# Two-station blind-riveting cell

## Who needs it and why
Plants that assemble small mechanical counters rivet the latch plate on by hand. Rivets are missed and spent stems end up in the work. They want an enclosed automatic cell with two stations, loaded by one standing operator.

## The work
- Counter body 24.9 x 40 mm, 24 deep, with 1.5 mm tabs. A 5.2 mm hole in one end may be used for holding.
- Latch plate 1.2 mm thick, laid on top.
- Two 3.2 mm blind rivets (ISO 15977) in 3.3 mm holes, 34 mm apart.

## Targets
- Two counters riveted within 20 s of machine time.
- Later variants: rivets anywhere in a 40 x 40 mm square at each station, without rebuilding.
- Payload 10 kg at each station.
- Loading height 950 to 1,200 mm.
- At most 1,000 mm deep, 1,700 wide and 2,500 high, with everything that sticks out and all doors shut.
- At most 400 kg. Two people roll it into place, and it then stands firm.
- Supply: 230 V single phase, 2 kW; air at 6 bar.

## Safety and quality
- A hand that enters the loading opening must not meet a moving part; distances to ISO 13855.
- Nothing drops when air or power fails.
- Stems are collected. A missing or misplaced rivet is noticed.
- Dry, dusty hall, 10 to 35 °C.

## Volume, cost and maker
- 20 cells a year.
- Build cost below €30,000, bought units included.
- The maker is a special-machine builder. Its tooling budget is about €200 a piece, which buys simple jigs and no more. One fitter and one electrician build each cell.

---

## What the rivet asks
A 3.2 mm rivet in a 3.3 mm hole leaves 0.05 mm on each side, so position matters more than strength. The steel stem breaks below about 2 kN. A bought machine-mounted gun pulls 5 kN, and its setting tube pushes on the rivet's head while its puller draws the stem. That force closes inside the gun, and the frame carries only weight, acceleration and the press on the work.

## One head, two stations
Two heads would halve the riveting time, but each needs a gun, an oil booster, a feed nose and a feeder. One head takes, per rivet, 40/200 s for the slide, 82/200 s for the ram, and 18/20 s each to pull and return, while slide and ram rise: 2.4 s. Four rivets and about 2 s of travel make 12 s. That leaves 8 s for acceleration, valves and feeding, so the cost aim settles on one head.

The current rivets could lie along a single axis. Later patterns fill a square, so two axes are needed. The head traverses the width, and each station's shuttle moves front to rear. The shuttle also brings the nest towards the operator, while the head parks between the stations.

## A traverse that fits the width
The head runs on one 15 mm rail with two blocks, driven by a 16 x 20 ball screw. The 20 mm lead matters. At 500 mm/s it turns at 1,500 rpm. With a span of 803.5 mm and a root of about 13.5 mm, the safe whirling speed is 15.1 x 10⁷ x 13.5 / 803.5² = 3,160 rpm. A 10 mm lead would need 3,000, which is close to that limit and takes all of the motor's rated speed.

The 400 W motor gives 2π x 1.27 / 0.020 x 0.9 = 360 N. About 6 kg at 5 m/s² asks 30 N plus drag. The motor sits in line and ends at 550 mm from the middle, inside the guard's 560.

The channel is milled from 6061 bar and dowelled to a 40 x 40 x 5 steel beam, which is faced after welding. The head's weight acts less than 100 mm in front of the beam, which makes 6 N m at most. Half goes to each end and twists the beam 3,000 x 430 / (79,000 x 200,000) = 0.00008 rad, or 0.02 mm at the work. The twist is steady, so it is taught in. The press twists it the other way by up to 140 N x 162 mm = 23 N m, or 0.06 mm, but only once the rivet is in its hole.

## Shuttles low enough to pass under
Each shuttle has two 15 mm rails, four blocks and a 16 x 10 screw whose axis is 21 mm above the table. An in-line 60 mm motor would reach 9 mm into the table. With the 53 mm mount of the traverse it would also end at 266 + 53 + 67 = 386 mm, past the rear door at 374. So the 200 W motor sits beside the screw, with a 1:1 toothed belt.

Thrust is 2π x 0.64 / 0.010 x 0.87 = 350 N. About 16 kg with full payload at 3 m/s² asks 48 N. The blocks stand at ±45 and ±40 mm, so every rivet position presses between them and lifts none.

## Getting a rivet to the hole
A bowl feeder in the cabinet blows rivets through a 10 x 7 hose into the nose at 28 degrees. Two sprung jaws hold the rivet upright until the gun's 8 mm setting tube pushes it out. The nose waits 74 mm above the fixture. The slide lowers it 40 and the ram does the rest, meeting the work 2 mm before its end.

A rigid slide would put the ram's 300 N on a 1.5 mm tab at every rivet. A coil spring between cylinder and slide therefore lets the tool rise up to 6 mm, and a sensor sees it stand too high. Vacuum takes the stems to a bin, where a ring sensor counts them.

The counter sits in a close pocket and is locked by an air pin in its end hole. Two taper-nosed pins place the latch plate. Pocket and pins each leave 0.1 mm of play, so the two 3.3 mm holes can overlap by only 3.2 mm, which leaves the rivet no room. That it still enters isn't shown: these plays must be added to those of jaws and axes before release, and the pocket or pins tightened to suit.

## Stopping before the hand arrives
A powered door would add its opening time to each cycle. A light curtain costs depth instead. With 60 ms to rest and 25 mm resolution, ISO 13855 asks 2,000 x 0.06 + 8 x (25 - 14) = 208 mm. The shuttles stop 238 mm behind the beams. A 30 mm curtain would ask 248 and fail. Sheet strips close the gaps under and over the beams.

The curtain cuts the drives' torque and the supply of the head's valve coils. Piloted check valves hold slide and ram where they stand. The emergency stop and four door switches also drop the contactors and dump the air.

## Cabinet, table and guard
The base is welded from 50 x 50 x 4 tube, on castors with levelling pads. The table is 15 mm aluminium plate at 39 kg; steel would add 74 kg. The guard is 40 mm slotted profile, because the side and front panes slide into its grooves, with two polycarbonate doors at the rear.

A steel plate splits the cabinet. Mains gear is at the rear under a sheet ceiling, and air, stem bin and feeder are at the front, with the feeder's sealed mains controller.

## Making twenty a year
No piece earns a mould or die.
- Tubes are sawn and drilled in jigs. One hole pattern serves all six long rails.
- Sheet is laser-cut and folded. Panels are shimmed to take up welding scatter.
- Plates and housings are milled from 6061, with dowels where a fixture or the gun's clamp must return to its place.
- The two motor covers are sintered in nylon powder.
- Wear sets the steels: nests of C45, a pre-hardened 42CrMo4 nose and hardened O1 jaws.

Motors, screws, rails, cylinders, gun, feeder, curtain and controls are bought; the board that gathers the sensor leads is made to order.

## Lines to a moving head
Three 6 mm hoses, two 4 mm tubes and six 3 mm leads fill 152 mm², 30% of a 20 x 25 mm energy chain. Separators and shelves make nine cells, so no line crosses another. The chain runs between the gantry posts, under the beam. The feed hose and stem tube go overhead in wide bends, because rivets and stems must pass through them. Each shuttle's three thin lines loop on the table.

## Building and servicing
The frame comes first, then floors, controls, panels and table. The shuttles follow, then the gantry with its traverse, the head and the guard. The gantry is set square to the shuttles before its dowel holes are reamed. In service the gun comes out of a clamp with one pinch screw once its nose is unscrewed, and a nest comes off with two screws.

## Check against the brief
- **Two counters in 20 s:** to be tested; 12 s by axis speeds, before feeding.
- **40 x 40 mm pattern:** met by the travel, 240 mm of 268; to be tested at the far station, where the limit sensor acts about 21 mm outward and 20 are needed. If it acts sooner, its hole must move outward, into the 27 mm before the buffer.
- **10 kg payload:** met; 48 N of 350 N, and 157 N of weight plus 300 N of press on four blocks that bear over 4 kN each.
- **Loading height:** met, 1,079 mm.
- **Size:** met; 892 deep with castors turned out, 1,522 wide with the mains cable, 2,210 high.
- **Mass:** estimated at 290 kg; to be weighed.
- **Rolling and standing:** load met, 290 kg on four levelling castors for 500 kg each. The push that two people need, and the stand while the head brakes, are to be tested.
- **Power:** met. 800 W of motors at 70% efficiency, plus 180 W, is 1.3 kW.
- **Air:** met, regulated to 5 bar, and to 3 for the ram.
- **Hand safety:** to be tested. The 60 ms is assumed, and 75 ms would use up the 238 mm.
- **Air or power failure:** missed when a hose bursts. For a lost supply the holding valves suffice, and the other axes lie level. But the valves sit on the manifold, so a hose that bursts beyond them lets the slide sink. Before release they must move to the ports of the slide cylinder and of the gun's ram, which the model doesn't have. To be worked out are valves that fit the gun's small ports, their room on the moving head, and the pilot tubes that cross between each pair.
- **Stems and rivet faults:** sensors fitted; to be tested.
- **Dust, 10 to 35 °C:** covers and a filtered fan; to be tested.
- **€30,000:** not costed. One head, stock sections and no moulds serve it. Quotes, hours and the jigs, at about €200 a piece, must be added up before release.

Trade-offs remain. One curtain guards both stations, so the operator cannot load one while the other is riveted. The slim setting tube and the divided chain must be confirmed with their suppliers. A rivet that misses its hole can use up the 6 mm float. At 5 bar the ram would then push 500 N at 130 mm from the single rail, or 65 N m. A regulator under its valve therefore gives it 3 bar, which leaves 300 N and 39 N m, against about 90 N m that the two blocks bear at rest. The 300 N is still ample for the float spring, whose 1.6 mm wire bears about 140 N.

design.py (build123d, millimetres) builds the pieces and their assembly, and ends with product, the parts list, where each made piece names the folder of its shop programs. Its other words: bodies: what moves as one, the first standing still; joins: how the copies of a body hold; joints: a tree, each at 0 in the pose drawn; stops: copies that meet at the end of a range; couples: gears, screws, belts and cables; followers: pushed along until they touch; springs: their two ends; cables: drawn only; order: each copy with the way it comes from, and how far; show: about six seconds of the product at work; yearly: how many are made in a year; spec: the ratings, loads, sizes and flows of such a product; drives: what moves each axis; tools: tool points with their payload; tolerances: datums, sizes and fits that matter, by piece. Part 1 of 6:

FILE: design.py
"""Two-station blind-riveting cell: a head on a cross gantry over two shuttles, in a guard on a welded cabinet."""

import math

from build123d import *


# Cabinet
DEPTH, WIDTH = 800, 1200
TUBE, TUBE_WALL, TUBE_R = 50, 4, 8  # EN 10219 square tube
CASTER_H, CASTER_HOLES = 120, 70
PAD, PAD_T, PAD_HOLE = 100, 15, 25
LEG_H, TABLE_T = 690, 15
LEG_Z = CASTER_H + PAD_T
FRAME_TOP = LEG_Z + LEG_H
TABLE_Z = FRAME_TOP + PAD_T + TABLE_T
LEG_X, LEG_Y = (DEPTH - TUBE) / 2, (WIDTH - TUBE) / 2
SIDE_L, LONG_L = DEPTH - 2 * TUBE, WIDTH - 2 * TUBE
SILL_Z, LINTEL_Z = LEG_Z + TUBE, FRAME_TOP - TUBE
SHEET, FLOOR_T, FLOOR_SEAM = 1.5, 1.5, 9
FLOOR_Z, CEILING_Z = SILL_Z + FLOOR_T, LINTEL_Z - SHEET
BAY_Z, BAY_H = (FLOOR_Z + CEILING_Z) / 2, CEILING_Z - FLOOR_Z
CEILING_W, CEILING_LIP, LIP_SCREW_DOWN, LIP_SCREWS = 1118, 30, 18, (-480, -160, 160, 480)  # the sheet over the mains bay
RAIL_HOLES = (-400, -150, 150, 400)
PANEL_D, PANEL_SCREWS = 30, (-220, 0, 220)
PANEL_SHIM = 1  # picked at assembly, to take up the scatter of folding and welding
PANEL_W = SIDE_L - 2 * PANEL_SHIM
DOOR_W, DOOR_H, DOOR_D, DOOR_OPEN = 541, 579, 40, 104
PIVOT_Y, PIVOT_EDGE, PIVOT_FACE, LOCK_FROM_PIVOT = 530, 13, 15, 465
PIVOTS = (-PIVOT_Y, PIVOT_Y)
DOOR_POST = (5, 80, 660)
LOCK_L = DOOR_D + DOOR_POST[0] + 1  # the cam clears the post by 1
CABLE_HOLE, CABLE_HOLE_X, CABLE_HOLE_Y = 50, 320, 450
# Each cable that leaves the mains bay pierces a rubber entry plate: its diameter, and its place to the rear and outward
SHARED_LANES = {"shuttle motor": (7, -3, -3), "shuttle encoder": (6, 6, 4), "shuttle 0": (3, 2, -14), "shuttle 1": (3, 7, -14), "shuttle 2": (3, 12, -14),
                "part": (3, -3, 6), "pin": (3, -8, 3), "lower door": (4, 18, -6), "upper door": (4, 18, 1), "traverse limit": (3, -4, -13)}
CEILING_LANES = {-1: SHARED_LANES | {"traverse home": (3, -9, -13)},
                 1: SHARED_LANES | {"traverse motor": (7, 0, 16), "traverse encoder": (6, 9, 15), "light": (4, 16, 9), "head 0": (3, -9, -14), "head 1": (3, -13, -10),
                                    "head 2": (3, -17, -6), "head 3": (3, -18, 0), "head 4": (3, -15, 6), "head 5": (3, -10, 11)}}

# Guard
BAR, SLOT, LIP, SLOT_FLOOR, BAR_BORE = 40, 8.2, 4.5, 7.8, 6.8  # 40 series profile, slot 8, one face closed
GUARD_H, RAIL_THREAD = 1000, 22
GUARD_TOP = TABLE_Z + GUARD_H
BAR_X, BAR_Y = (DEPTH - BAR) / 2, (WIDTH - BAR) / 2
OPEN_X, OPEN_Y, OPEN_H = DEPTH - 2 * BAR, WIDTH - 2 * BAR, GUARD_H - 2 * BAR
TRANSOM_Z = 1440
UPPER_H = GUARD_TOP - BAR - TRANSOM_Z - BAR / 2
PANE_T, THICK_PANE_T, PANE_LAP, GASKET_T = 5, 8, 11.5, 4  # the gasket is squeezed by a fifth
ROOF_GAP, ROOF_BLOCKS, ROOF_CABLE_Y = 2, (150, 300), 516
BRACKET, BRACKET_W, BRACKET_T = 40, 28, 6
HATCH_W, HATCH_H, HATCH_X, HATCH_OPEN = 542, 904, 382, 160  # the rear doors
HATCH_Z = TABLE_Z + GUARD_H / 2
HINGE_X, HINGE_Y, HINGE_Z, HINGE_GAP = 392, 550, 330, 5
HINGE_SCREWS, LEAF_SCREWS = (-24, 24), ((-28, -9), (-28, 9))
HANDLE_L, HANDLE_H, HANDLE_PITCH, HANDLE_Y, HANDLE_Z = 150, 26, 132, 45, 1368
CATCH_Y = 75  # each door latches and is watched at its foot and at its top
STILE_W, STILE_T, STILE_L, STILE_SCREWS = 30, 12, 880, (-420, -240, 240, 420)
BOX_W, BOX_H, BOX_D, LID_D, BOX_X, BOX_Z = 260, 280, 79, 21, -432, 1636
BOX_POSTS = [(u, v) for u in (-116, 116) for v in (-126, 126)]
BOX_ANGLE, BOX_ANGLE_T = 40, 5
BOX_ANGLE_SECTION = [(0, 0), (0, BOX_ANGLE), (-BOX_ANGLE_T, BOX_ANGLE), (-BOX_ANGLE_T, BOX_ANGLE_T), (-BOX_ANGLE, BOX_ANGLE_T), (-BOX_ANGLE, 0)]
BOX_SCREWS, BOX_SCREW_X, BOX_SLOT_SCREWS, BOX_CABLE_V, BOX_CABLE_HOLE = (-60, 10, 80), 12, (-90, 110), -112, 16
STIFFENER = (5, 20)
SCREEN, SCREEN_CUT, SCREEN_V = (226, 162), (215, 152), 40
BUTTON_V, BUTTON_PITCH, BUTTON_HOLE, BUTTON_L = -91, 70, 22.3, 42
CURTAIN_L, CURTAIN_D, CURTAIN_W, CURTAIN_Z, CURTAIN_SCREW = 480, 32, 30, 938, 9
CURTAIN_END, CURTAIN_BACK, CURTAIN_FRONT = 42, -3, -19
# Two strips shut the loading opening under and over the beams, and lap over the first and the last of them
BEAM_LAP, FILLER_L, FILLER_FOOT, FILLER_LIP, FILLER_SCREWS = 5, OPEN_Y - 2, 32, 10, (-480, -160, 160, 480)
SILL_H = CURTAIN_Z + CURTAIN_END + BEAM_LAP - TABLE_Z - BAR
HEADER_H = TRANSOM_Z - BAR / 2 - (CURTAIN_Z + CURTAIN_L - CURTAIN_END - BEAM_LAP)
SILL_CABLE_Y, SILL_CABLE_H, SILL_HOLE, PANE_CABLE_Y = 500, 55, 8, -535
LIGHT_X, LIGHT_Y, LIGHT_FEET, LIGHT_D, LIGHT_PLATE_T = 346, 571, 38, 70, 5
LIGHT_PLATE_SCREWS = [(x, BAR_Y - LIGHT_Y) for x in (-13, 5)]
LIGHT_BASE, LENS_H, LIGHT_RING = 127, 46, 16

# Parts that the three electric axes share
SCREW_D, NUT_D, NUT_L, NUT_FLANGE, NUT_FLATS, NUT_T = 16, 28, 35, 44, 30, 10
NUT_HOLES = [(a * 15.5, b * 9) for a in (-1, 1) for b in (-1, 1)]
JOURNAL, BEARING_D, BEARING_W, DRIVE_END, JOURNAL_L = 10, 26, 8, 8, 25  # 7000 and 6000 bearings
CHANNEL, SHIM_T = 18, 0.5  # the shim is picked at assembly, so that the paired bearings have no end play
GUIDE_15 = dict(rail=15, rail_h=10, pitch=40, h=16, w=32, length=42, steel=27, along=20, across=25, gap=4, deep=4)  # MGN15C
GUIDE_12 = dict(rail=12, rail_h=8, pitch=25, h=13, w=27, length=35, steel=22, along=15, across=20, gap=3, deep=3.5)  # MGN12C
RAIL_SINK, RAIL_LEDGE = 4.5, 2.5  # each long rail is pushed against a ledge that is milled in one set-up with its seat
MOTOR, MOTOR_PILOT, MOTOR_PCD, MOTOR_SHAFT, MOTOR_SHAFT_L, MOTOR_FLANGE_T = 60, 50, 70, 14, 30, 7  # 60 mm servo flange
ENCODER_L, POWER_PLUG = 18, 20
MOTOR_HOLES = [(a * MOTOR_PCD / math.sqrt(8), b * MOTOR_PCD / math.sqrt(8)) for a in (-1, 1) for b in (-1, 1)]

# Shuttles: x as in the cell, y from the station's middle, z from the table
STATION_Y, SHUTTLE_RANGE, SHUTTLE_LEAD, LOADING = 220, (-143, 61), 10, -130
BASE_X, BASE_W, BASE_FLOOR, BASE_SEAT, BASE_WALL, BASE_H, TROUGH = (-188, 246), 124, 5, 10, 4, 24, 52
BASE_SCREWS = [(x, y) for x in (-160, 30, 220) for y in (-14, 14)]
BASE_END_SCREWS = [(y, BASE_SEAT / 2) for y in (-52, -31, 31, 52)]
BASE_DOWELS = [(y, BASE_SEAT / 2) for y in (-41.5, 41.5)]
SHUTTLE_AXIS, SHUTTLE_RAIL_Y, SHUTTLE_RAIL_X, SHUTTLE_RAIL_L = 21, 40, 4, 360
SHUTTLE_SENSORS, SENSOR_Z = (-150, -105, 158), 17  # the limit sensors switch 6.5 before the buffers
BUFFER_D, BUFFER_L, BUFFER_POST = 15, 15, 50  # a pair gives 3 under the peak thrust at full speed; 9 are free behind the stop
SHUTTLE_BUFFERS = [(-31, 30), (31, 30)]
END_T, BLOCK_T, END_H, STRIP_W, STRIP_SCREW_Y = 12, 20, 38.5, 92, 38
FIXTURE_X, FIXTURE_L, FIXTURE_W, FIXTURE_TOP, FIXTURE_WEB = 45, 150, 70, 224, 50
CARRIAGE_Z = BASE_SEAT + GUIDE_15["h"]
CARRIAGE_MID, CARRIAGE_TOP, EAR_Y, CARRIAGE_BLOCKS = 37.5, 58, 48, (-45, 45)
FIXTURE_PLATE_T, FIXTURE_PLATE_L = 9, 144
FIXTURE_Z = CARRIAGE_TOP + FIXTURE_PLATE_T
EAR_SCREWS = [(x, y) for x in (-20, 20) for y in (-55, 55)]
EAR_DOWELS, BLOCK_DOWELS = [(0, -55), (0, 55)], [(-50, 0), (50, 0)]
FIXTURE_SCREWS = [(x, y) for x in (-50, 50) for y in (-22, 22)]
NEST_W, NEST_H, NEST_SCREWS = 45, 42, (-7, 19)
POCKET_W, POCKET_Y, POCKET_D, POCKET_R, POCKET_LEAD, PIN_DOWN, PIN_STROKE = 25, 6, 24, 4.5, 1.2, 15, 10
FINGER_X, FINGER_Y, FINGER_D = (14.5, 44), (-4, 22), 18  # room for finger and thumb under the work's two edges
LOCATING_PINS = [(-12.5, 30.5), (12.5, 30.5)]
RIVET_X, RIVET_Y, COUNTER_L, TAB_W, TAB_T, LATCH_T, WORK_PLAY = 17, 8, 40, 10, 1.5, 1.2, 0.1
POCKET_L = COUNTER_L + WORK_PLAY
ARM_Z, ARM_T, ARM_FOOT, ARM_L, ARM_Y, ARM_SCREWS = 50, 12, 6, 95, -84, (34, 52)
MOTOR_PLATE_T, MOTOR_PLATE_Y, SHUTTLE_MOTOR_Z, SHUTTLE_MOTOR_L = 8, (-33, 133), 40, 67
MOTOR_PLATE_SCREWS = [(y, z) for y in (-24, 45) for z in (15, 31)]
JACK_BACK, JACK_Z = 5, 23  # a jack screw in the bearing block pushes the motor away and tensions the belt
BELT_PITCH, BELT_TEETH, BELT_W, PULLEY_TEETH, PULLEY_X, PULLEY_HUB, PULLEY_L = 5, 60, 9, 20, 276, 7, 20  # HTD 5M
BELT_CENTRES = (BELT_TEETH - PULLEY_TEETH) * BELT_PITCH / 2
SHUTTLE_MOTOR_Y = math.sqrt(BELT_CENTRES ** 2 - (SHUTTLE_MOTOR_Z - SHUTTLE_AXIS) ** 2)
HOOD_X, HOOD_Y, HOOD_H, HOOD_WALL, HOOD_BEVEL = (196, 300), (-66, 150), 83, 2.5, 12
HOOD_SCREWS = [(282, -73), (227, 157), (282, 157)]

# Gantry, z from the table
POST, POST_WALL, POST_X, POST_Y, BEAM_TOP = 40, 5, 140, 430, 437
BEAM_SKIM = 0.5  # milled off the face of the beam once the gantry is welded
FOOT, FOOT_T, FOOT_DOWEL_X = (100, 80), 10, 36
FOOT_SCREWS = [(x, y) for x in (-36, 36) for y in (-28, 28)]
CHAIN_W, CHAIN_H, CHAIN_ROOM, CHAIN_R, CHAIN_BOW_Y = 36, 25, (25, 20), 48, -156
CHAIN_END_X, CHAIN_BAR, CHAIN_ENDS_Y, CHAIN_SCREWS = (-23, 15), 6, (8, 53), [(-7, 0), (7, 0)]
CHAIN_FLOOR = (CHAIN_H - CHAIN_ROOM[1]) / 2
# Two shelves and two separators part it into nine cells. Its tiers, from the outside of the bow, take the 6 mm hoses, the 4 mm tubes and the leads in pairs
CHAIN_TIERS, CHAIN_DIVIDER = (7.5, 5.5, 4), 1.5
CHAIN_CELL = (CHAIN_ROOM[0] - 2 * CHAIN_DIVIDER) / 3
CHAIN_COLUMNS = [k * (CHAIN_CELL + CHAIN_DIVIDER) for k in (-1, 0, 1)]
CHAIN_LEVELS = [CHAIN_FLOOR + sum(CHAIN_TIERS[:k]) + k * CHAIN_DIVIDER + height / 2 for k, height in enumerate(CHAIN_TIERS)]
TRAY_H, TRAY_PLAY, TRAY_WINDOW, TRAY_TIE_Y, TRAY_TIE_W = 16, 2, (300, 395), 80, 23
TRAY_W = CHAIN_W + 2 * (TRAY_PLAY + SHEET)

# Traverse: X along the travel, Y down, Z out of the beam
MODULE, MODULE_SEAT, MODULE_WALL, MODULE_WALL_H, RAIL_GROOVE = 60, 5, 4, 40, 15.5
MODULE_FLOOR = MODULE_SEAT + RAIL_LEDGE
TRAVERSE_AXIS = MODULE_SEAT + GUIDE_15["rail_h"] + 1 + NUT_FLATS / 2  # the nut's flange runs 1 clear of the rail
TRAVERSE_RANGE, TRAVERSE_LEAD = (-371, 268), 20
BODY_X, PLUG_L, PLUG_TOP, PLUG_SCREWS = (-438, 385), 14, 52, (13, 24)
FLANGE_T, SPIGOT, MOUNT_L, MOUNT_FLOOR, MOUNT_PCD, TRAVERSE_MOTOR_L, TRAVERSE_BUFFER_Y = 12, 1.5, 53, 5, 38, 100, 19.5
BODY_SCREWS, BODY_DOWELS, BODY_SCREW_Y = range(-380, 321, 100), (-330, 270), -15
TRAVERSE_RAIL_X, TRAVERSE_RAIL_L = -30, 780
TRAVERSE_SENSORS, TRAVERSE_SENSOR_Y = (-300, -250, 330), 21
SLIDER_X, SLIDER_W, SLIDER_MID, SLIDER_BLOCKS, SLIDER_GAP = (-45, 85), 46, 50, (-23, 23), 40
SLIDER_SCREWS = [(x, y) for x in (-35, 35) for y in (-25, 25)]
SLIDER_DOWELS = [(0, -25), (0, 25)]
SLIDER_Z, SLIDER_STEP = MODULE_SEAT + GUIDE_15["h"], MODULE_WALL_H + 1.5
COUPLING_X, COUPLING_L = 405, 32
TRAVERSE_Z = BEAM_TOP - MODULE / 2

# Head, z from the table
PLATE_T, HEAD_W, SINK = 12, 84, 5.5
BACK_X = POST_X - POST / 2 - MODULE - PLATE_T
BACK_Z, SHELF_Z = 364, 500
CYLINDER_X, TOOL_X = 35.5, -22.5
HEAD_RAIL_Y, HEAD_RAIL_L = 24, 120
SLIDE_X = BACK_X - GUIDE_12["h"]
SLIDE_Z, SLIDE_H, SLIDE_BLOCKS, SLIDE_STROKE, FLOAT = 401, 76, (20.5, 58), 40, 6
LUG_Z, LUG_H, LUG_W, GROOVE_D = 12, 12, 19, 7
TOOL_PLATE_SCREWS = [(y, z) for y in (-25, 25) for z in (7, 68)]
CLAMP_SCREWS = [(y, z) for y in (-14.5, 14.5) for z in (7, 30)]
SLIDE_DOWELS, CLAMP_DOWELS = [(-34, 39), (34, 39)], [(-14.5, 18.5), (14.5, 18.5)]
FLOAT_SENSOR_SCREWS = (2, 14)
CLAMP_Z, CLAMP_H, CLAMP_NOSE, CLAMP_LUG, CLAMP_SLIT, PINCH_X = 13, 24, 34, 24, 2, -28
SHELF_X, SHELF_SCREW_Y, GUSSET_H, GUSSET_W, GUSSET_SCREW_Y, GUSSET_SCREW_DOWN = (6, 81), 34, 32, 30, 8, 16
CYLINDER, CYLINDER_L, CYLINDER_BOLTS, CYLINDER_ROD, CYLINDER_PORTS = 53, 92, 40, 16, (15, 80)
CYLINDER_Z = SHELF_Z + PLATE_T
FLOAT_PIN_D, FLOAT_SPRING_D, FLOAT_SPRING_L, FLOAT_WIRE = 8, 12, 45, 1.6
PIN_TOP, PIN_COLLAR, PIN_RELIEF, PIN_THREAD, PIN_FIT, RELIEF = SHELF_Z - SLIDE_Z - LUG_Z, 19, 6.2, 11, FLOAT_PIN_D - 0.03, 2
PIN_STOP, PIN_FLATS = SLIDE_H - LUG_Z + FLOAT, 6  # the slide plate meets the collar at the end of the float, with its blocks still on their rails
PIN_SHANK = [(PIN_FIT - 1, 0), (PIN_FIT, 0.5), (PIN_FIT, LUG_H + FLOAT_SPRING_L), (FLOAT_SPRING_D, LUG_H + FLOAT_SPRING_L), (FLOAT_SPRING_D, PIN_STOP), (PIN_COLLAR, PIN_STOP)]
PIN_STUD = [(6, PIN_TOP + 12), (8, PIN_TOP + 11)]
TUBE_GUIDE_T, TUBE_GUIDE_SCREWS, TUBE_GUIDE_NOTCH, TUBE_GUIDE_TIE = 3, (-10, 10), 22, 30
TUBE_GUIDE_Z = BACK_Z - TUBE_GUIDE_T  # the chain hangs under the guide, and so passes below the traverse sensors
TRAY_Z = TUBE_GUIDE_Z - CHAIN_H - 2 * CHAIN_R - SHEET
GUN_D, GUN_Z, GUN_L, COLLAR_Z, COLLAR_H = 45, 385, 198, 132, 37
RAM_D, RAM_TIP, RAM_STROKE, RAM_SWITCH_Z, PULL = 8, -39, 82, 182, 18
SEATING = 2  # the ram meets the work this far before its end, and the float spring presses the rivet home
FLOAT_SENSOR_Z = SLIDE_Z + SLIDE_H - SLIDE_STROKE + (SEATING + FLOAT) / 2  # it sees the slide plate stand too high when a rivet misses its hole
NOSE_Z, NOSE_H, NOSE_D, NOSE_W, NOSE_BORE, NOSE_THREAD, RING_H = 298, 68, 24, 28, 8.2, 14, 5
ENTRY_ANGLE, ENTRY_Z, ENTRY_SEAT, ENTRY_BORE, ENTRY_D, SOCKET_L, SPOUT_W = 28, 25, 42, 7, 14, 12, 14
ENTRY_STUD, ENTRY_THREAD, ENTRY_RELIEF, SOCKET_FLOOR, RING_D = 8, 9.5, 8.7, 2, 20
NOSE_ENTRY, NOSE_THREAD_L, HOSE_NUT_Z = 7.2, 15.5, 5  # the upright bore turns the rivet before its tip reaches the jaws
NOSE_VENT, NOSE_VENT_Z, NOSE_EYE_Z = 5, 42, 31
HOSE_D, HOSE_STRAIGHT, HOSE_R, HOSE_TURN, HOSE_SOCKET, SLEEVE_L = 10, 64, 170, 18, 10.1, 12
HOSE_CLIPS = (60, 200)
STEM_TUBE, STEM_BEND, STEM_BESIDE = 6, 100, 13  # in its 4 bore this bend passes a stem 1.9 x 41; they are 30 long at most
JAW_W, JAW_T, JAW_Y, JAW_Z, JAW_TAIL, JAW_FOOT, JAW_SLOT_Y, JAW_SPRING_Z = 14, 6, 11, 34, 14, 10, 5.5, 9.5
JAW_PAD, JAW_GAP = (15.5, 19.5), 0.1  # each jaw shuts with its pad on the body, so the seat stays on the axis
JAW_SPRING_D, JAW_SPRING_L, JAW_WIRE = 5, JAW_Y - JAW_SLOT_Y - JAW_T / 2 + 4, 0.7
RIVET_SEAT = 3.4  # for a 3.2 blind rivet, ISO 15977
# Each jaw has a V of two flat ramps, the track of a 90 degree cutter; the rivet's head opens them up to a friction of 0.8
RAMP_DEPTH, RAMP_ANGLE = 5.6, 25
RAMP_SLOPE = math.tan(math.radians(RAMP_ANGLE))
NOSE_SENSOR_SCREWS = [(-10, 56), (10, 56)]

# Controls, on the two faces of the control plate: y and height from its middle
# The plate parts the mains bay at the rear from the air set and the feeder at the front. It ends short of the ceiling, whose slotted lip holds it.
CONTROL_X, CONTROL_W, CONTROL_T, CONTROL_FLANGE, CONTROL_FOOT, CONTROL_GAP = 25, 1176, 3, 40, 1116, 4
WALL_ENTRY_AT, WALL_ENTRY, WALL_LANE_PCD, WALL_LANES = (520, 210), 32, 18, (6, 5, 4, 4, 4, 3)
DIN_V, DIN_L, DUCT_V, DUCT_L, DUCT_PITCH = 190, 800, 75, 864, 16
DIN_UNITS = {"Breaker": (368,), "Contactor": (304, 256), "Power supply": (192,), "Safety relay": (112, 144), "PLC": (-16,), "Terminal row": (-224,)}
DRIVES_U, DRIVES_V, DRIVE_H, TORQUE_OFF_AT = (288, 208, 128), -70, 170, (-8, 62)
FILTER_AT, BOARD_AT, EARTH_AT = (400, -40), (-160, -50), (450, -200)
BOARD, BOARD_T, BOARD_POST = (200, 100), 1.6, 10
BOARD_HOLES = [(x, y) for x in (-95, 0, 95) for y in (-45, 45)]
BOARD_INPUTS = [(-82 + 22 * k + 10 * (k > 3), y) for y in (36, -36) for k in range(8)]
BOARD_SUPPLY, BOARD_RELAY, BOARD_PLC, BOARD_VALVES = (-93, 0), (-93, -18), (0, 0), (88, 0)
AIR_UNIT_AT, MANIFOLD_AT, BOOSTER_AT, BIN_AT = (380, 60), (120, 130), (-340, -60), (-140, -100)
VALVES, VALVE_PITCH, HELD_VALVES, HOLDING_T = 8, 19, 2, 20  # the valves of slide and ram stand on holding valves, and have a coil for each way
RAM_VALVE, REGULATOR_T = 1, 20  # the ram's valve also stands on a regulator, set to 3 bar to spare the traverse rail
COILS = [*range(VALVES), *range(HELD_VALVES)]  # the valve that each output works
GUARDED_VALVES = (0, 1, 3, 4, 7)  # slide, ram, separator, blast and booster: their coils are fed through safety relay 2
FEEDER_AT, FEEDER_PCD, FEEDER_CONTROL_AT = (-LEG_X / 2, 130), 144, (370, -170)
BEARER_L = LEG_X - TUBE
ISOLATOR_AT, FAN_AT, MAINS_AT, AIR_IN_AT = (150, 190), (230, -20), (150, -220), (-120, 60)  # in the far side panel: x and height
FAN, FAN_HOLES, FAN_FILTER_T = 120, 105, 4
STUD_X, STUD_Z, STUD_L, POST_STUD, FLOOR_STUD_Y, TABLE_EARTH, LUG_T = 290, 640, 12, (20, 700), -490, (-330, 400), 1.5

# Metric screws
PITCH = {3: 0.5, 4: 0.7, 5: 0.8, 6: 1, 8: 1.25, 10: 1.5}
CORE = {3: 2.5, 4: 3.3, 5: 4.2, 6: 5, 8: 6.8, 10: 8.5}
CLEAR = {3: 3.4, 4: 4.5, 5: 5.5, 6: 6.6, 8: 9, 10: 11}
CAP_HEAD = {3: 5.5, 4: 7, 5: 8.5, 6: 10, 8: 13, 10: 16}
BUTTON_HEAD = {3: 5.7, 4: 7.6, 5: 9.5, 6: 10.5}
KEY = {3: 2.5, 4: 3, 5: 4, 6: 5, 8: 6, 10: 8}
NUT = {3: (5.5, 2.4), 4: (7, 3.2), 5: (8, 4.7), 6: (10, 5.2), 8: (13, 6.8)}
RIVET_NUT, RIVET_NUT_NECK = {5: (7, 12), 6: (9, 14)}, 5  # hole and length
WASHER = {5: (5.3, 10, 1), 6: (6.4, 12, 1.6)}
HEX_HEAD, THIN_NUT_H = {4: 2.8, 8: 5.3}, 2
TIGHT = {3: 2.98, 4: 3.98, 5: 4.98}  # reamed for m6 dowels that stay in
SLIP = {4: 4.02, 5: 5.02}  # and for those that the piece comes off
DOWEL_L, DOWEL_IN, DOWEL_ROOM = {4: 12, 5: 16}, {4: 7, 5: 9}, {4: 6, 5: 8}
DRILL_POINT = 140
G18 = 9.73  # major diameter of G1/8

X, Y, Z = Vector(1, 0, 0), Vector(0, 1, 0), Vector(0, 0, 1)
BOTH = (-1, 1)
CUT = Mode.SUBTRACT
UPWARD = (Align.CENTER, Align.CENTER, Align.MIN)


# ---------------------------------------------------------------- features

def aim(at, way, across=None):
    """A place at a point, with its z along way and its x along across."""
    return Location(Plane(origin=at, z_dir=way, x_dir=across))


def about(size, middle=0):
    return middle - size / 2, middle + size / 2


def block(xs, ys, zs, mode=Mode.ADD):
    with Locations((min(xs), min(ys), min(zs))):
        Box(abs(xs[1] - xs[0]), abs(ys[1] - ys[0]), abs(zs[1] - zs[0]), align=Align.MIN, mode=mode)


def rods(points, way, d, length, mode=Mode.ADD):
    with Locations(*[aim(point, way) for point in points]):
        Cylinder(d / 2, length, align=UPWARD, mode=mode)


def rod(d, z0, z1, mode=Mode.ADD):
    rods([(0, 0, z0)], Z, d, z1 - z0, mode)


def turned(outline, points=((0, 0, 0),), way=Z, mode=Mode.ADD):
    """Revolves a closed outline of (diameter, height) about way, at each point."""
    solid = Solid.revolve(Face(Wire.make_polygon([(d / 2, 0, h) for d, h in outline])), 360, Axis.Z)
    with Locations(*[aim(point, way) for point in points]):
        add(solid, mode=mode)


def prism(outline, plane, span, mode=Mode.ADD):
    """Extrudes a polygon or a sketch, drawn on the plane, over a span along the plane's normal."""
    face = outline.face() if isinstance(outline, Sketch) else Face(Wire.make_polygon(outline))
    add(Solid.extrude(plane.offset(span[0]) * face, plane.z_dir * (span[1] - span[0])), mode=mode)


def rounded(w, h, r, at=(0, 0)):
    with BuildSketch(mode=Mode.PRIVATE) as outline:
        with Locations(at):
            RectangleRounded(w, h, r)
    return outline.sketch


def hexagon(flats, at=(0, 0)):
    return [(at[0] + flats / math.sqrt(3) * math.cos(k * math.pi / 3), at[1] + flats / math.sqrt(3) * math.sin(k * math.pi / 3)) for k in range(6)]


def holes(points, way, d, depth):
    rods(points, way, d, depth, CUT)


def tapped(points, way, m, depth):
    """Blind threads, drilled three pitches deeper."""
    end = depth + 3 * PITCH[m]
    point = CORE[m] / 2 / math.tan(math.radians(DRILL_POINT / 2))
    turned([(0, 0), (m, 0), (m, depth), (CORE[m], depth), (CORE[m], end), (0, end + point)], points, way, CUT)


def counterbored(points, way, m, sink, depth):
    turned([(0, 0), (CAP_HEAD[m] + 1, 0), (CAP_HEAD[m] + 1, sink), (CLEAR[m], sink), (CLEAR[m], depth), (0, depth)], points, way, CUT)


def countersunk(points, way, m, depth):
    mouth = 2.24 * m  # ISO 10642
    turned([(0, 0), (mouth, 0), (CLEAR[m], (mouth - CLEAR[m]) / 2), (CLEAR[m], depth), (0, depth)], points, way, CUT)


def seat(point, way, d, depth, lead=0.5):
    """A bore with a lead-in."""
    turned([(0, 0), (d + 2 * lead, 0), (d, lead), (d, depth), (0, depth)], [point], way, CUT)


def dowel_seats(points, way, d):
    """Blind seats, drilled deeper than they are reamed."""
    holes(points, way, TIGHT[d], DOWEL_IN[d])
    holes(points, way, d - 0.2, DOWEL_IN[d] + 2)


def dowel_slot(point, way, lengthwise, d, depth):
    with BuildSketch(mode=Mode.PRIVATE) as outline:
        SlotCenterToCenter(1.5, d + 0.04)
    prism(outline.sketch, Plane(origin=point, z_dir=way, x_dir=lengthwise), (0, depth), CUT)


def dowel_holes(points, way, d, depth):
    """The first dowel stands in a reamed hole, the second in a slot that points to it."""
    holes(points[:1], way, SLIP[d], depth)
    dowel_slot(points[1], way, Vector(points[1]) - Vector(points[0]), d, depth)


def flange(turn, across, along, depth, t, ears=0):
    """An edge of a sheet that is so far across, bent up at a radius of one thickness."""
    with BuildSketch(mode=Mode.PRIVATE) as bend:
        with Locations((across / 2 - 2 * t, 2 * t)):
            Circle(2 * t)
            Circle(t, mode=CUT)
            Rectangle(2 * t, 2 * t, align=(Align.MIN, Align.MAX), mode=Mode.INTERSECT)
    with Locations(Rot(0, 0, turn)):
        prism(bend.sketch, Plane.YZ, about(along))
        block(about(along + ears), (across / 2 - t, across / 2), (2 * t, depth))


def tray(length, width, depth, t, ends=True):
    """Sheet with its outer face on z = 0 and its long edges, and its ends too, bent up."""
    block(about(length - 4 * t * ends), about(width - 4 * t), (0, t))
    for turn, across, along in ((0, width, length), (180, width, length), (90, length, width), (270, length, width))[:4 if ends else 2]:
        flange(turn, across, along - 4 * t * ends, depth, t, (2 * t - 0.6) * ends)


def box_tube(size, length, wall=TUBE_WALL):
    prism(rounded(size, size, TUBE_R), Plane.XY, about(length))
    prism(rounded(size - 2 * wall, size - 2 * wall, TUBE_R - wall), Plane.XY, about(length), CUT)


def square(size):
    return [(a * size / 2, b * size / 2) for a in BOTH for b in BOTH]


def level(points, z):
    return [(x, y, z) for x, y in points]


def side(x, points):
    return [(x, y, z) for y, z in points]


def rail_holes(guide, length):
    count = int((length - 10) // guide["pitch"]) + 1
    return [(k - (count - 1) / 2) * guide["pitch"] for k in range(count)]


def block_holes(guide, x=0, y=0):
    return [(x + a * guide["along"] / 2, y + b * guide["across"] / 2) for a in BOTH for b in BOTH]


def circle(d, count, start=0):
    return [(d / 2 * math.cos(math.radians(start + k * 360 / count)), d / 2 * math.sin(math.radians(start + k * 360 / count))) for k in range(count)]


# ---------------------------------------------------------------- where every copy stands

def heads(frames, points, way):
    """Places at these points of each frame, for screws whose heads look along way."""
    return [frame * aim(point, way) for frame in frames for point in points]


def within(frames, *places):
    return [frame * place for frame in frames for place in places]


def spots(name, *screws):
    """Where the screws meet the first copy of a flat piece, in its own x and y."""
    return [tuple((AT[name][0].inverse() * place).position)[:2] for screw in screws for place in AT[screw]]


CELL = [Location()]
CORNERS = [(a, b) for a in BOTH for b in BOTH]
TURNS = [Rot(0, 0, 0), Rot(0, 0, 180)]
PAD_X, PAD_Y = (DEPTH - PAD) / 2, (WIDTH - PAD) / 2
PADS = [Pos(a * PAD_X, b * PAD_Y, FRAME_TOP) * Rot(0, 0, turn) for a, b, turn in ((1, 1, 0), (-1, 1, 90), (-1, -1, 180), (1, -1, 270), (1, 0, 0), (-1, 0, 180))]
CASTERS = [Pos(a * PAD_X, b * PAD_Y, CASTER_H) for a, b in CORNERS]
DOORS = [aim((a * LEG_X, b * PIVOT_Y, BAY_Z), -a * X, -b * Y) for a, b in CORNERS]  # x from the pivot to the lock, z into the cabinet
LOCKS = within(DOORS, Pos(LOCK_FROM_PIVOT, 0, -PIVOT_FACE))
PANELS = [aim((0, b * (WIDTH / 2 - TUBE_R), BAY_Z), -b * Y, X) for b in BOTH]
FAR_PANEL = PANELS[1:]
FLOOR_SCREWS = [(a * LEG_X, y, FLOOR_Z) for a in BOTH for y in RAIL_HOLES]
FEEDER_FEET = circle(FEEDER_PCD, 3, 90)

AT = {
    "Caster plate": CASTERS,
    "Leg": [aim((a * LEG_X, b * LEG_Y, LEG_Z + LEG_H / 2), Z, -a * X) for a, b in CORNERS],
    "Side rail": [aim((0, b * LEG_Y, z), X, Y) for z in (SILL_Z - TUBE / 2, LINTEL_Z + TUBE / 2) for b in BOTH],
    "Long rail": [aim((x, 0, z), Y, up) for z, up in ((SILL_Z - TUBE / 2, Z), (LINTEL_Z + TUBE / 2, -Z)) for x in (-LEG_X, 0, LEG_X)],
    "Door post": [Pos(a * (SIDE_L - DOOR_POST[0]) / 2, 0, LEG_Z + LEG_H / 2) for a in BOTH],
    "Feeder bearer": [aim((FEEDER_AT[0], FEEDER_AT[1] + y, SILL_Z - TUBE / 2), X, Z) for _, y in FEEDER_FEET[:2]],
    "Top pad": PADS,
    **{name: CASTERS for name in ("Caster swivel", "Caster body", "Caster handwheel", "Caster pad", "Caster wheel")},
    "Caster bolt": heads(CASTERS, level(square(CASTER_HOLES), -8), -Z),
    "Front floor": [Pos(0, 0, SILL_Z)],
    "Rear floor": [Pos(0, 0, SILL_Z)],
    "Floor screw": heads(CELL, FLOOR_SCREWS, Z),
    "Ceiling": [aim((CONTROL_X, 0, LINTEL_Z), -Z, -Y)],
    "Ceiling screw": heads(CELL, [(LEG_X, y, CEILING_Z) for y in RAIL_HOLES], -Z),
    "Ceiling lip screw": heads(CELL, [(CONTROL_X + SHEET, y, LINTEL_Z - LIP_SCREW_DOWN) for y in LIP_SCREWS], X),
    "Near cable entry": [Pos(CABLE_HOLE_X, -CABLE_HOLE_Y, LINTEL_Z)],
    "Far cable entry": [Pos(CABLE_HOLE_X, CABLE_HOLE_Y, LINTEL_Z)],
    "Near side panel": PANELS[:1],
    "Far side panel": FAR_PANEL,
    **{name: [place for a in BOTH for place in heads(CELL, [(a * x, b * LEG_Y, BAY_Z + v) for b in BOTH for v in PANEL_SCREWS], -a * X)]
       for name, x in (("Panel shim", SIDE_L / 2), ("Panel screw", PANEL_W / 2 - SHEET))},
    "Cabinet door": DOORS,
    "Door washer": [Pos(a * LEG_X, b * PIVOT_Y, FLOOR_Z) for a, b in CORNERS],
    "Door pivot": [aim((a * LEG_X, b * PIVOT_Y, z), up) for a, b in CORNERS for z, up in ((SILL_Z, Z), (LINTEL_Z, -Z))],
    **{name: LOCKS for name in ("Lock housing", "Lock nut", "Lock plug", "Lock cam")},
    "Lock cam screw, thread lock": within(LOCKS, Pos(0, 0, LOCK_L + 3)),
    "Table": [Pos(0, 0, TABLE_Z)],
    "Table screw": heads(PADS, [(-PAD_HOLE, -PAD_HOLE, PAD_T + TABLE_T)], Z),
    "Table grommet": [Pos(a * CABLE_HOLE_X, b * CABLE_HOLE_Y, TABLE_Z) for a, b in CORNERS],
}


def electric(u, v):
    """A place on the rear face of the control plate."""
    return aim((CONTROL_X, u, BAY_Z + v), X, Y)


def pneumatic(u, v):
    """A place on its front face."""
    return aim((CONTROL_X - CONTROL_T, u, BAY_Z + v), -X, -Y)


AIR_UNIT_FEET, MANIFOLD_FEET = [(-70, 45), (70, 45)], [(a * 88, b * 15) for a, b in CORNERS]
BOOSTER_FEET, BIN_FEET, FEEDER_CONTROL_FEET = [(a * 60, b * 110) for a, b in CORNERS], [(-45, 50), (45, 50)], [(0, -68), (0, 68)]
VALVE_SEATS = [pneumatic(*MANIFOLD_AT) * Pos((k - (VALVES - 1) / 2) * VALVE_PITCH, 0, 0) for k in range(VALVES)]
VALVE_FEET = [place * Pos(0, 0, HOLDING_T * (k < HELD_VALVES) + REGULATOR_T * (k == RAM_VALVE)) for k, place in enumerate(VALVE_SEATS)]
AT |= {
    "Control plate": [aim((CONTROL_X, 0, BAY_Z), -X, -Y)],
    "Control plate screw": heads(CELL, [(0, y, FLOOR_Z + CONTROL_T) for y in RAIL_HOLES], Z),
    "Wall cable entry": [electric(b * WALL_ENTRY_AT[0], WALL_ENTRY_AT[1]) for b in BOTH],
    "DIN rail": [electric(0, DIN_V)],
    **{name: [electric(0, DUCT_V)] for name in ("Wire duct", "Duct lid")},
    **{name: [electric(u, DIN_V) for u in places] for name, places in DIN_UNITS.items()},
    "Servo drive": [electric(u, DRIVES_V) for u in DRIVES_U],
    "Mains filter": [electric(*FILTER_AT)],
    "Earth bar": [electric(*EARTH_AT)],
    "Board standoff": heads([electric(*BOARD_AT)], level(BOARD_HOLES, 0), Z),
    "Wiring board": [electric(*BOARD_AT) * Pos(0, 0, BOARD_POST)],
    "Board screw": heads([electric(*BOARD_AT)], level(BOARD_HOLES, BOARD_POST + BOARD_T), Z),
    "Air unit": [pneumatic(*AIR_UNIT_AT)],
    "Valve manifold": [pneumatic(*MANIFOLD_AT)],
    "Holding valve": VALVE_SEATS[:HELD_VALVES],
    "Ram regulator": [VALVE_SEATS[RAM_VALVE] * Pos(0, 0, HOLDING_T)],
    "Solenoid valve": VALVE_FEET,
    "Return solenoid": VALVE_FEET[:HELD_VALVES],
    **{name: [pneumatic(*BOOSTER_AT)] for name in ("Booster", "Oil switch")},
    **{name: [pneumatic(*BIN_AT)] for name in ("Stem bin", "Stem sensor")},
    "Feeder controller": [pneumatic(*FEEDER_CONTROL_AT)],
    **{name: [Pos(*FEEDER_AT, FLOOR_Z)] for name in ("Feeder drive", "Feeder bowl", "Feeder separator", "Track sensor")},
    **{name: within(FAR_PANEL, Pos(*ISOLATOR_AT)) for name in ("Isolator", "Isolator handle")},
    **{name: within(FAR_PANEL, Pos(*FAN_AT)) for name in ("Fan frame", "Fan rotor", "Fan filter")},
    **{name: within(FAR_PANEL, Pos(*MAINS_AT)) for name in ("Mains gland", "Mains gland nut")},
    **{name: within(FAR_PANEL, Pos(*AIR_IN_AT)) for name in ("Air inlet", "Air inlet nut")},
}
RAIL_NUTS = [(k, y) for k, ys in enumerate(((*PIVOTS, *RAIL_HOLES), RAIL_HOLES, (*PIVOTS, *RAIL_HOLES), PIVOTS, (), (*PIVOTS, *RAIL_HOLES))) for y in ys]
AT |= {
    "Rail rivet nut": [AT["Long rail"][k] * aim((TUBE / 2, 0, y), X) for k, y in RAIL_NUTS],
    "Leg rivet nut": heads(AT["Leg"], [(TUBE / 2, 0, BAY_Z - LEG_Z - LEG_H / 2 + v) for v in PANEL_SCREWS], X),
    "Earth stud": [aim((-STUD_X, b * LONG_L / 2, LINTEL_Z + TUBE / 2), -b * Y) for b in BOTH]  # on the frame, the doors, the side panels and the front floor
    + [aim((SIDE_L / 2 - DOOR_POST[0], b * POST_STUD[0], POST_STUD[1]), -X) for b in BOTH]
    + [aim((a * (LEG_X + PIVOT_FACE - SHEET), b * (PIVOT_Y - 60), STUD_Z), -a * X) for a, b in CORNERS]
    + [aim((STUD_X, b * (WIDTH / 2 - TUBE_R - SHEET), STUD_Z), -b * Y) for b in BOTH] + [Pos(-STUD_X, FLOOR_STUD_Y, FLOOR_Z)],
    "Earth lug": [aim((*TABLE_EARTH, TABLE_Z - TABLE_T), -Z)],
    "Earth screw": [aim((*TABLE_EARTH, TABLE_Z - TABLE_T - LUG_T), -Z)],
    "Duct screw": heads(AT["DIN rail"] + AT["Wire duct"], [(x, 0, 1) for x in (-285, -95, 95, 285)], Z),
    "Drive screw": heads(AT["Servo drive"], [(0, b * (DRIVE_H / 2 - 5), 3) for b in BOTH], Z) + heads(AT["Mains filter"] + AT["Earth bar"], [(0, b * 45, 3) for b in BOTH], Z),
    "Air set screw": [place for name, feet in (("Air unit", AIR_UNIT_FEET), ("Valve manifold", MANIFOLD_FEET), ("Booster", BOOSTER_FEET), ("Stem bin", BIN_FEET), ("Feeder controller", FEEDER_CONTROL_FEET))
                      for place in heads(AT[name], level(feet, 3), Z)],
    "Feeder screw, thread lock": heads(AT["Feeder drive"], level(FEEDER_FEET, -FLOOR_T - TUBE_WALL), -Z),
    "Fan screw": heads(AT["Fan frame"], level(square(FAN_HOLES), -FAN_FILTER_T), -Z),
    "Fan nut": heads(AT["Fan frame"], level(square(FAN_HOLES), SHEET + 25), Z),
}

# Shuttles
STATIONS = [Pos(0, b * STATION_Y, TABLE_Z) for b in BOTH]
CARRIAGES = within(STATIONS, Pos(FIXTURE_X, 0, 0))
NESTS = within(CARRIAGES, Pos(0, 0, FIXTURE_TOP))
DRIVE_X = BASE_X[1] + BLOCK_T
BELT_WAY = Vector(0, SHUTTLE_MOTOR_Y, SHUTTLE_MOTOR_Z - SHUTTLE_AXIS).normalized()
SHUTTLE_SPAN = DRIVE_X - 2 * BEARING_W - BASE_X[0]
SHUTTLE_SCREWS = within(STATIONS, aim((DRIVE_X - 2 * BEARING_W, 0, SHUTTLE_AXIS), X, BELT_WAY))
SHUTTLE_MOTORS = within(STATIONS, aim((DRIVE_X, SHUTTLE_MOTOR_Y, SHUTTLE_MOTOR_Z), X, Y))
SHUTTLE_RAIL_SCREWS = [(SHUTTLE_RAIL_X + x, b * SHUTTLE_RAIL_Y) for b in BOTH for x in rail_holes(GUIDE_15, SHUTTLE_RAIL_L)]
CARRIAGE_SCREWS = [hole for x in CARRIAGE_BLOCKS for b in BOTH for hole in block_holes(GUIDE_15, x, b * SHUTTLE_RAIL_Y)]
STRIP_SCREWS = [(x, b * STRIP_SCREW_Y) for x in (BASE_X[0] - END_T / 2, BASE_X[1] + BLOCK_T / 2) for b in BOTH]
ARM_SCREW_Y = -(EAR_Y + BASE_W / 2) / 2
PULLEYS = [aim((PULLEY_X, y, z), X, BELT_WAY) for y, z in ((0, SHUTTLE_AXIS), (SHUTTLE_MOTOR_Y, SHUTTLE_MOTOR_Z))]
AT |= {
    "Shuttle base": STATIONS,
    "Shuttle base screw": heads(STATIONS, level(BASE_SCREWS, BASE_FLOOR), Z),
    "Shuttle rail": within(STATIONS, *[Pos(SHUTTLE_RAIL_X, b * SHUTTLE_RAIL_Y, BASE_SEAT) for b in BOTH]),
    "Shuttle rail screw": heads(STATIONS, level(SHUTTLE_RAIL_SCREWS, BASE_SEAT + GUIDE_15["rail_h"] - RAIL_SINK), Z),
    "Shuttle block": within(CARRIAGES, *[Pos(x, b * SHUTTLE_RAIL_Y, BASE_SEAT) for b in BOTH for x in CARRIAGE_BLOCKS]),
    "Shuttle buffer": [station * aim(spot, way) for station in STATIONS for x, way in ((BASE_X[0], X), (BASE_X[1] - BUFFER_POST, -X)) for spot in side(x, SHUTTLE_BUFFERS)],
    "Buffer post": heads(STATIONS, side(BASE_X[1], SHUTTLE_BUFFERS), -X),
    "Base dowel": [station * aim(spot, a * X) for station in STATIONS for a, x in zip(BOTH, BASE_X) for spot in side(x - a * DOWEL_IN[4], BASE_DOWELS)],
    "Shuttle sensor": heads(STATIONS, [(x, BASE_W / 2, SENSOR_Z) for x in SHUTTLE_SENSORS], Y),
    "Carriage": CARRIAGES,
    "Carriage screw": heads(CARRIAGES, level(CARRIAGE_SCREWS, CARRIAGE_Z + 5), Z),
    "Shuttle ball screw": SHUTTLE_SCREWS,
    "Shuttle ball nut": within(CARRIAGES, aim((FIXTURE_L / 2, 0, SHUTTLE_AXIS), X, Y)),
    "Shuttle end plate": within(STATIONS, Pos(BASE_X[0], 0, 0)),
    "Shuttle end screw": heads(STATIONS, side(BASE_X[0] - END_T, BASE_END_SCREWS), -X),
    "Bearing block": within(STATIONS, Pos(BASE_X[1], 0, 0)),
    "Bearing block screw": heads(STATIONS, side(DRIVE_X - 5, BASE_END_SCREWS), X),
    "Motor plate": within(STATIONS, Pos(DRIVE_X, 0, 0)),
    "Motor plate screw": heads(STATIONS, side(DRIVE_X + MOTOR_PLATE_T, MOTOR_PLATE_SCREWS), X),
    "Shuttle motor": SHUTTLE_MOTORS,
    "Shuttle encoder": SHUTTLE_MOTORS,
    "Shuttle rotor": within(STATIONS, aim((DRIVE_X, SHUTTLE_MOTOR_Y, SHUTTLE_MOTOR_Z), X, BELT_WAY)),
    "Shuttle motor screw": heads(SHUTTLE_MOTORS, level(MOTOR_HOLES, -MOTOR_FLANGE_T), -Z),
    "Motor nut": heads(SHUTTLE_MOTORS, level(MOTOR_HOLES, MOTOR_PLATE_T), Z),
    "Jack screw": heads(STATIONS, [(DRIVE_X - JACK_BACK, SHUTTLE_MOTOR_Y - MOTOR / 2 - HEX_HEAD[4], JACK_Z)], Y),
    "Jack nut": heads(STATIONS, [(DRIVE_X - JACK_BACK, BASE_W / 2, JACK_Z)], Y),
    "Screw pulley": within(STATIONS, PULLEYS[0]),
    "Motor pulley": within(STATIONS, PULLEYS[1]),
    "Timing belt": within(STATIONS, PULLEYS[0] * Pos(0, 0, (PULLEY_HUB + PULLEY_L) / 2)),
    "Shuttle cover": within(STATIONS, Pos(0, 0, END_H)),
    "Shuttle cover screw": heads(STATIONS, level(STRIP_SCREWS, END_H + SHEET), Z),
    "Motor cover": within(STATIONS, Pos(HOOD_X[0], 0, 0)),
    "Motor cover screw": heads(STATIONS, level(HOOD_SCREWS, 4), Z),
    "Cable arm": within(CARRIAGES, Pos(FIXTURE_L / 2, 0, 0)),
    "Cable arm screw": heads(CARRIAGES, [(FIXTURE_L / 2 + ARM_FOOT, ARM_SCREW_Y, z) for z in ARM_SCREWS], X),
    "Fixture dowel": heads(CARRIAGES, level(EAR_DOWELS, CARRIAGE_TOP - DOWEL_IN[5]), Z),
    "Block dowel": heads(CARRIAGES, level(BLOCK_DOWELS, FIXTURE_Z + DOWEL_IN[5]), -Z),
    "Nest dowel": within(NESTS, Pos(0, POCKET_Y, -NEST_H - DOWEL_IN[5])),
    "Fixture plate": within(CARRIAGES, Pos(0, 0, CARRIAGE_TOP)),
    "Fixture plate screw": heads(CARRIAGES, level(EAR_SCREWS, FIXTURE_Z - 5), Z),
    "Fixture block": within(CARRIAGES, Pos(0, 0, FIXTURE_Z)),
    "Fixture block screw": heads(CARRIAGES, level(FIXTURE_SCREWS, CARRIAGE_TOP + 5), -Z),
    **{name: NESTS for name in ("Nest", "Counter", "Latch plate")},
    "Nest screw": heads(NESTS, [(0, y, -POCKET_D - 7) for y in NEST_SCREWS], Z),
    "Locating pin": within(NESTS, *[Pos(x, y, -6) for x, y in LOCATING_PINS]),
    **{name: within(NESTS, aim((0, -FIXTURE_W / 2, -PIN_DOWN), -Y, X)) for name in ("Pin cylinder", "Pin cylinder rod", "Pin switch")},
    "Part sensor": heads(NESTS, [(0, FIXTURE_W / 2, -PIN_DOWN)], Y),
}
AT |= {
    "Screw pulley set screw, thread lock": heads(AT["Screw pulley"], [(DRIVE_END / 2 - 0.5 + 8, 0, PULLEY_HUB / 2)], X),
    "Motor pulley set screw, thread lock": heads(AT["Motor pulley"], [(MOTOR_SHAFT / 2 - 0.5 + 5, 0, PULLEY_HUB / 2)], X),
}

# Gantry and traverse
FEET = [Pos(POST_X, b * POST_Y, TABLE_Z) for b in BOTH]
POST_L = BEAM_TOP - POST - FOOT_T
TRAVERSE = [aim((POST_X - POST / 2, 0, TABLE_Z + TRAVERSE_Z), -X, Y)]
SHOULDER_X = BODY_X[1] + FLANGE_T - SPIGOT - 2 * BEARING_W
TRAVERSE_SPAN = SHOULDER_X - BODY_X[0] - PLUG_L
TRAVERSE_SCREW = within(TRAVERSE, aim((SHOULDER_X, 0, TRAVERSE_AXIS), X, Y))
TRAVERSE_MOTOR = within(TRAVERSE, aim((BODY_X[1] + FLANGE_T + MOUNT_L, 0, TRAVERSE_AXIS), -X, -Z))
PLUG_X = (BODY_X[0] + PLUG_L / 2, BODY_X[1] - PLUG_L / 2)

TRAVERSE_RAIL_SCREWS = [(TRAVERSE_RAIL_X + x, 0) for x in rail_holes(GUIDE_15, TRAVERSE_RAIL_L)]
SLIDER_BLOCK_SCREWS = [hole for x in SLIDER_BLOCKS for hole in block_holes(GUIDE_15, x)]
LID_SCREWS = [(x, y) for x in PLUG_X for y in (-13, 13)]
AT |= {
    "Gantry foot": FEET,
    "Foot screw": heads(FEET, level(FOOT_SCREWS, FOOT_T), Z),
    "Foot dowel": within(FEET, Pos(FOOT_DOWEL_X, 0, -DOWEL_IN[5])),
    "Gantry post": within(FEET, Pos(0, 0, FOOT_T + POST_L / 2)),
    "Gantry beam": [aim((POST_X - BEAM_SKIM, 0, TABLE_Z + BEAM_TOP - POST / 2), Y, -X)],
    "Tube tray": [aim((POST_X, 0, TABLE_Z + TRAY_Z), Z, Y)],
    "Chain end": [aim((POST_X, y, TABLE_Z + z), way, Y) for y, z, way in zip(CHAIN_ENDS_Y, (TRAY_Z + SHEET, TUBE_GUIDE_Z), (Z, -Z))],
    "Traverse body": TRAVERSE,
    "Beam dowel": heads(TRAVERSE, [(x, BODY_SCREW_Y, -POST_WALL) for x in BODY_DOWELS], Z),
    "Traverse body screw": heads(TRAVERSE, [(x, BODY_SCREW_Y, MODULE_FLOOR) for x in BODY_SCREWS], Z),
    "Traverse rail": within(TRAVERSE, Pos(TRAVERSE_RAIL_X, 0, MODULE_SEAT)),
    "Traverse rail screw": heads(TRAVERSE, level(TRAVERSE_RAIL_SCREWS, MODULE_SEAT + GUIDE_15["rail_h"] - RAIL_SINK), Z),
    "Traverse block": within(TRAVERSE, *[Pos(x, 0, MODULE_SEAT) for x in SLIDER_BLOCKS]),
    "Traverse sensor": heads(TRAVERSE, [(x, TRAVERSE_SENSOR_Y, 0) for x in TRAVERSE_SENSORS], -Z),
    "Slider": TRAVERSE,
    "Slider screw": heads(TRAVERSE, level(SLIDER_BLOCK_SCREWS, SLIDER_Z + 22), Z),
    "Traverse ball screw": TRAVERSE_SCREW,
    "Traverse ball nut": within(TRAVERSE, aim((SLIDER_X[1], 0, TRAVERSE_AXIS), X, Y)),
    "Traverse end block": within(TRAVERSE, Pos(BODY_X[0], 0, 0)),
    "Bearing housing": within(TRAVERSE, Pos(BODY_X[1], 0, 0)),
    "Plug screw": [place for b in BOTH for place in heads(TRAVERSE, [(x, b * MODULE / 2, z) for x in PLUG_X for z in PLUG_SCREWS], b * Y)],
    "Traverse buffer": within(TRAVERSE, *[aim((x + a * PLUG_L, b * TRAVERSE_BUFFER_Y, TRAVERSE_AXIS), a * X) for x, a in zip(BODY_X, (1, -1)) for b in BOTH]),
    "Motor mount": within(TRAVERSE_SCREW, Pos(0, 0, 2 * BEARING_W + SPIGOT)),
    "Motor mount screw": heads(TRAVERSE_SCREW, level(circle(MOUNT_PCD, 4, 45), 2 * BEARING_W + SPIGOT + MOUNT_FLOOR), Z),
    "Coupling": within(TRAVERSE, aim((COUPLING_X, 0, TRAVERSE_AXIS), X, Y)),
    "Traverse motor": TRAVERSE_MOTOR,
    "Traverse encoder": TRAVERSE_MOTOR,
    "Traverse rotor": TRAVERSE_MOTOR,
    "Traverse motor screw": heads(TRAVERSE_MOTOR, level(MOTOR_HOLES, -MOTOR_FLANGE_T), -Z),
    "Traverse cover": within(TRAVERSE, Pos(0, 0, PLUG_TOP)),
    "Traverse cover screw": heads(TRAVERSE, level(LID_SCREWS, PLUG_TOP + SHEET), Z),
}
BALL_SCREWS = SHUTTLE_SCREWS + TRAVERSE_SCREW
AT |= {
    **{name: within(BALL_SCREWS, Pos(0, 0, 0), Pos(0, 0, BEARING_W)) for name in ("Thrust bearing inner", "Thrust bearing outer")},
    **{name: [place * Pos(0, 0, -span - BEARING_W) for place, span in zip(BALL_SCREWS, (SHUTTLE_SPAN, SHUTTLE_SPAN, TRAVERSE_SPAN))] for name in ("End bearing inner", "End bearing outer")},
    "Bearing shim": within(BALL_SCREWS, Pos(0, 0, -SHIM_T)),
    "Chain screw": heads(AT["Chain end"], level(CHAIN_SCREWS, CHAIN_FLOOR), Z),
    "Chain nut": [end * aim(spot, -Z) for end, t in zip(AT["Chain end"], (SHEET, TUBE_GUIDE_T)) for spot in level(CHAIN_SCREWS, -t)],
    "Bearing lock nut": within(BALL_SCREWS, Pos(0, 0, 2 * BEARING_W)),
    "Ball nut screw": heads(AT["Shuttle ball nut"] + AT["Traverse ball nut"], level(NUT_HOLES, NUT_T), Z),
}

# Head
HEAD = [Pos(0, 0, TABLE_Z)]
BACK = within(HEAD, Pos(BACK_X, 0, BACK_Z))
SHELF = within(HEAD, Pos(CYLINDER_X, 0, SHELF_Z))
SLIDE = within(HEAD, Pos(SLIDE_X, 0, SLIDE_Z))
CYLINDER_AT = within(HEAD, Pos(CYLINDER_X, 0, CYLINDER_Z))
PIN_AT = within(HEAD, Pos(CYLINDER_X, 0, SLIDE_Z + LUG_Z))
FLOAT_SENSOR = within(HEAD, Pos(BACK_X + PLATE_T / 2, HEAD_W / 2, FLOAT_SENSOR_Z))
GUN = within(HEAD, Pos(TOOL_X, 0, GUN_Z))
NOSE = within(HEAD, Pos(TOOL_X, 0, NOSE_Z))
JAWS = [NOSE[0] * turn * Pos(0, JAW_Y, JAW_Z) for turn in TURNS]
ENTRY_WAY = Vector(-math.sin(math.radians(ENTRY_ANGLE)), 0, math.cos(math.radians(ENTRY_ANGLE)))
ENTRY_AT = Vector(0, 0, ENTRY_Z) + ENTRY_WAY * ENTRY_SEAT
ENTRY = within(NOSE, aim(ENTRY_AT, ENTRY_WAY, ENTRY_WAY.cross(-Y)))
HOSE_END = Pos(HOSE_R, 0, HOSE_STRAIGHT) * Rot(0, HOSE_TURN, 0) * Pos(-HOSE_R, 0, SLEEVE_L)
BACK_SCREWS, BACK_DOWELS = ([(y, TRAVERSE_Z - BACK_Z + z) for y, z in pattern] for pattern in (SLIDER_SCREWS, SLIDER_DOWELS))
HEAD_RAIL_SCREWS = [(b * HEAD_RAIL_Y, HEAD_RAIL_L / 2 + z) for b in BOTH for z in rail_holes(GUIDE_12, HEAD_RAIL_L)]
SLIDE_SCREWS = [(y, z) for b in BOTH for middle in SLIDE_BLOCKS for z, y in block_holes(GUIDE_12, middle, b * HEAD_RAIL_Y)]
GUSSET_L = SHELF_X[1] - BACK_X - PLATE_T
GUSSET_SCREWS = [(b * GUSSET_SCREW_Y, SHELF_Z - BACK_Z - GUSSET_SCREW_DOWN) for b in BOTH]
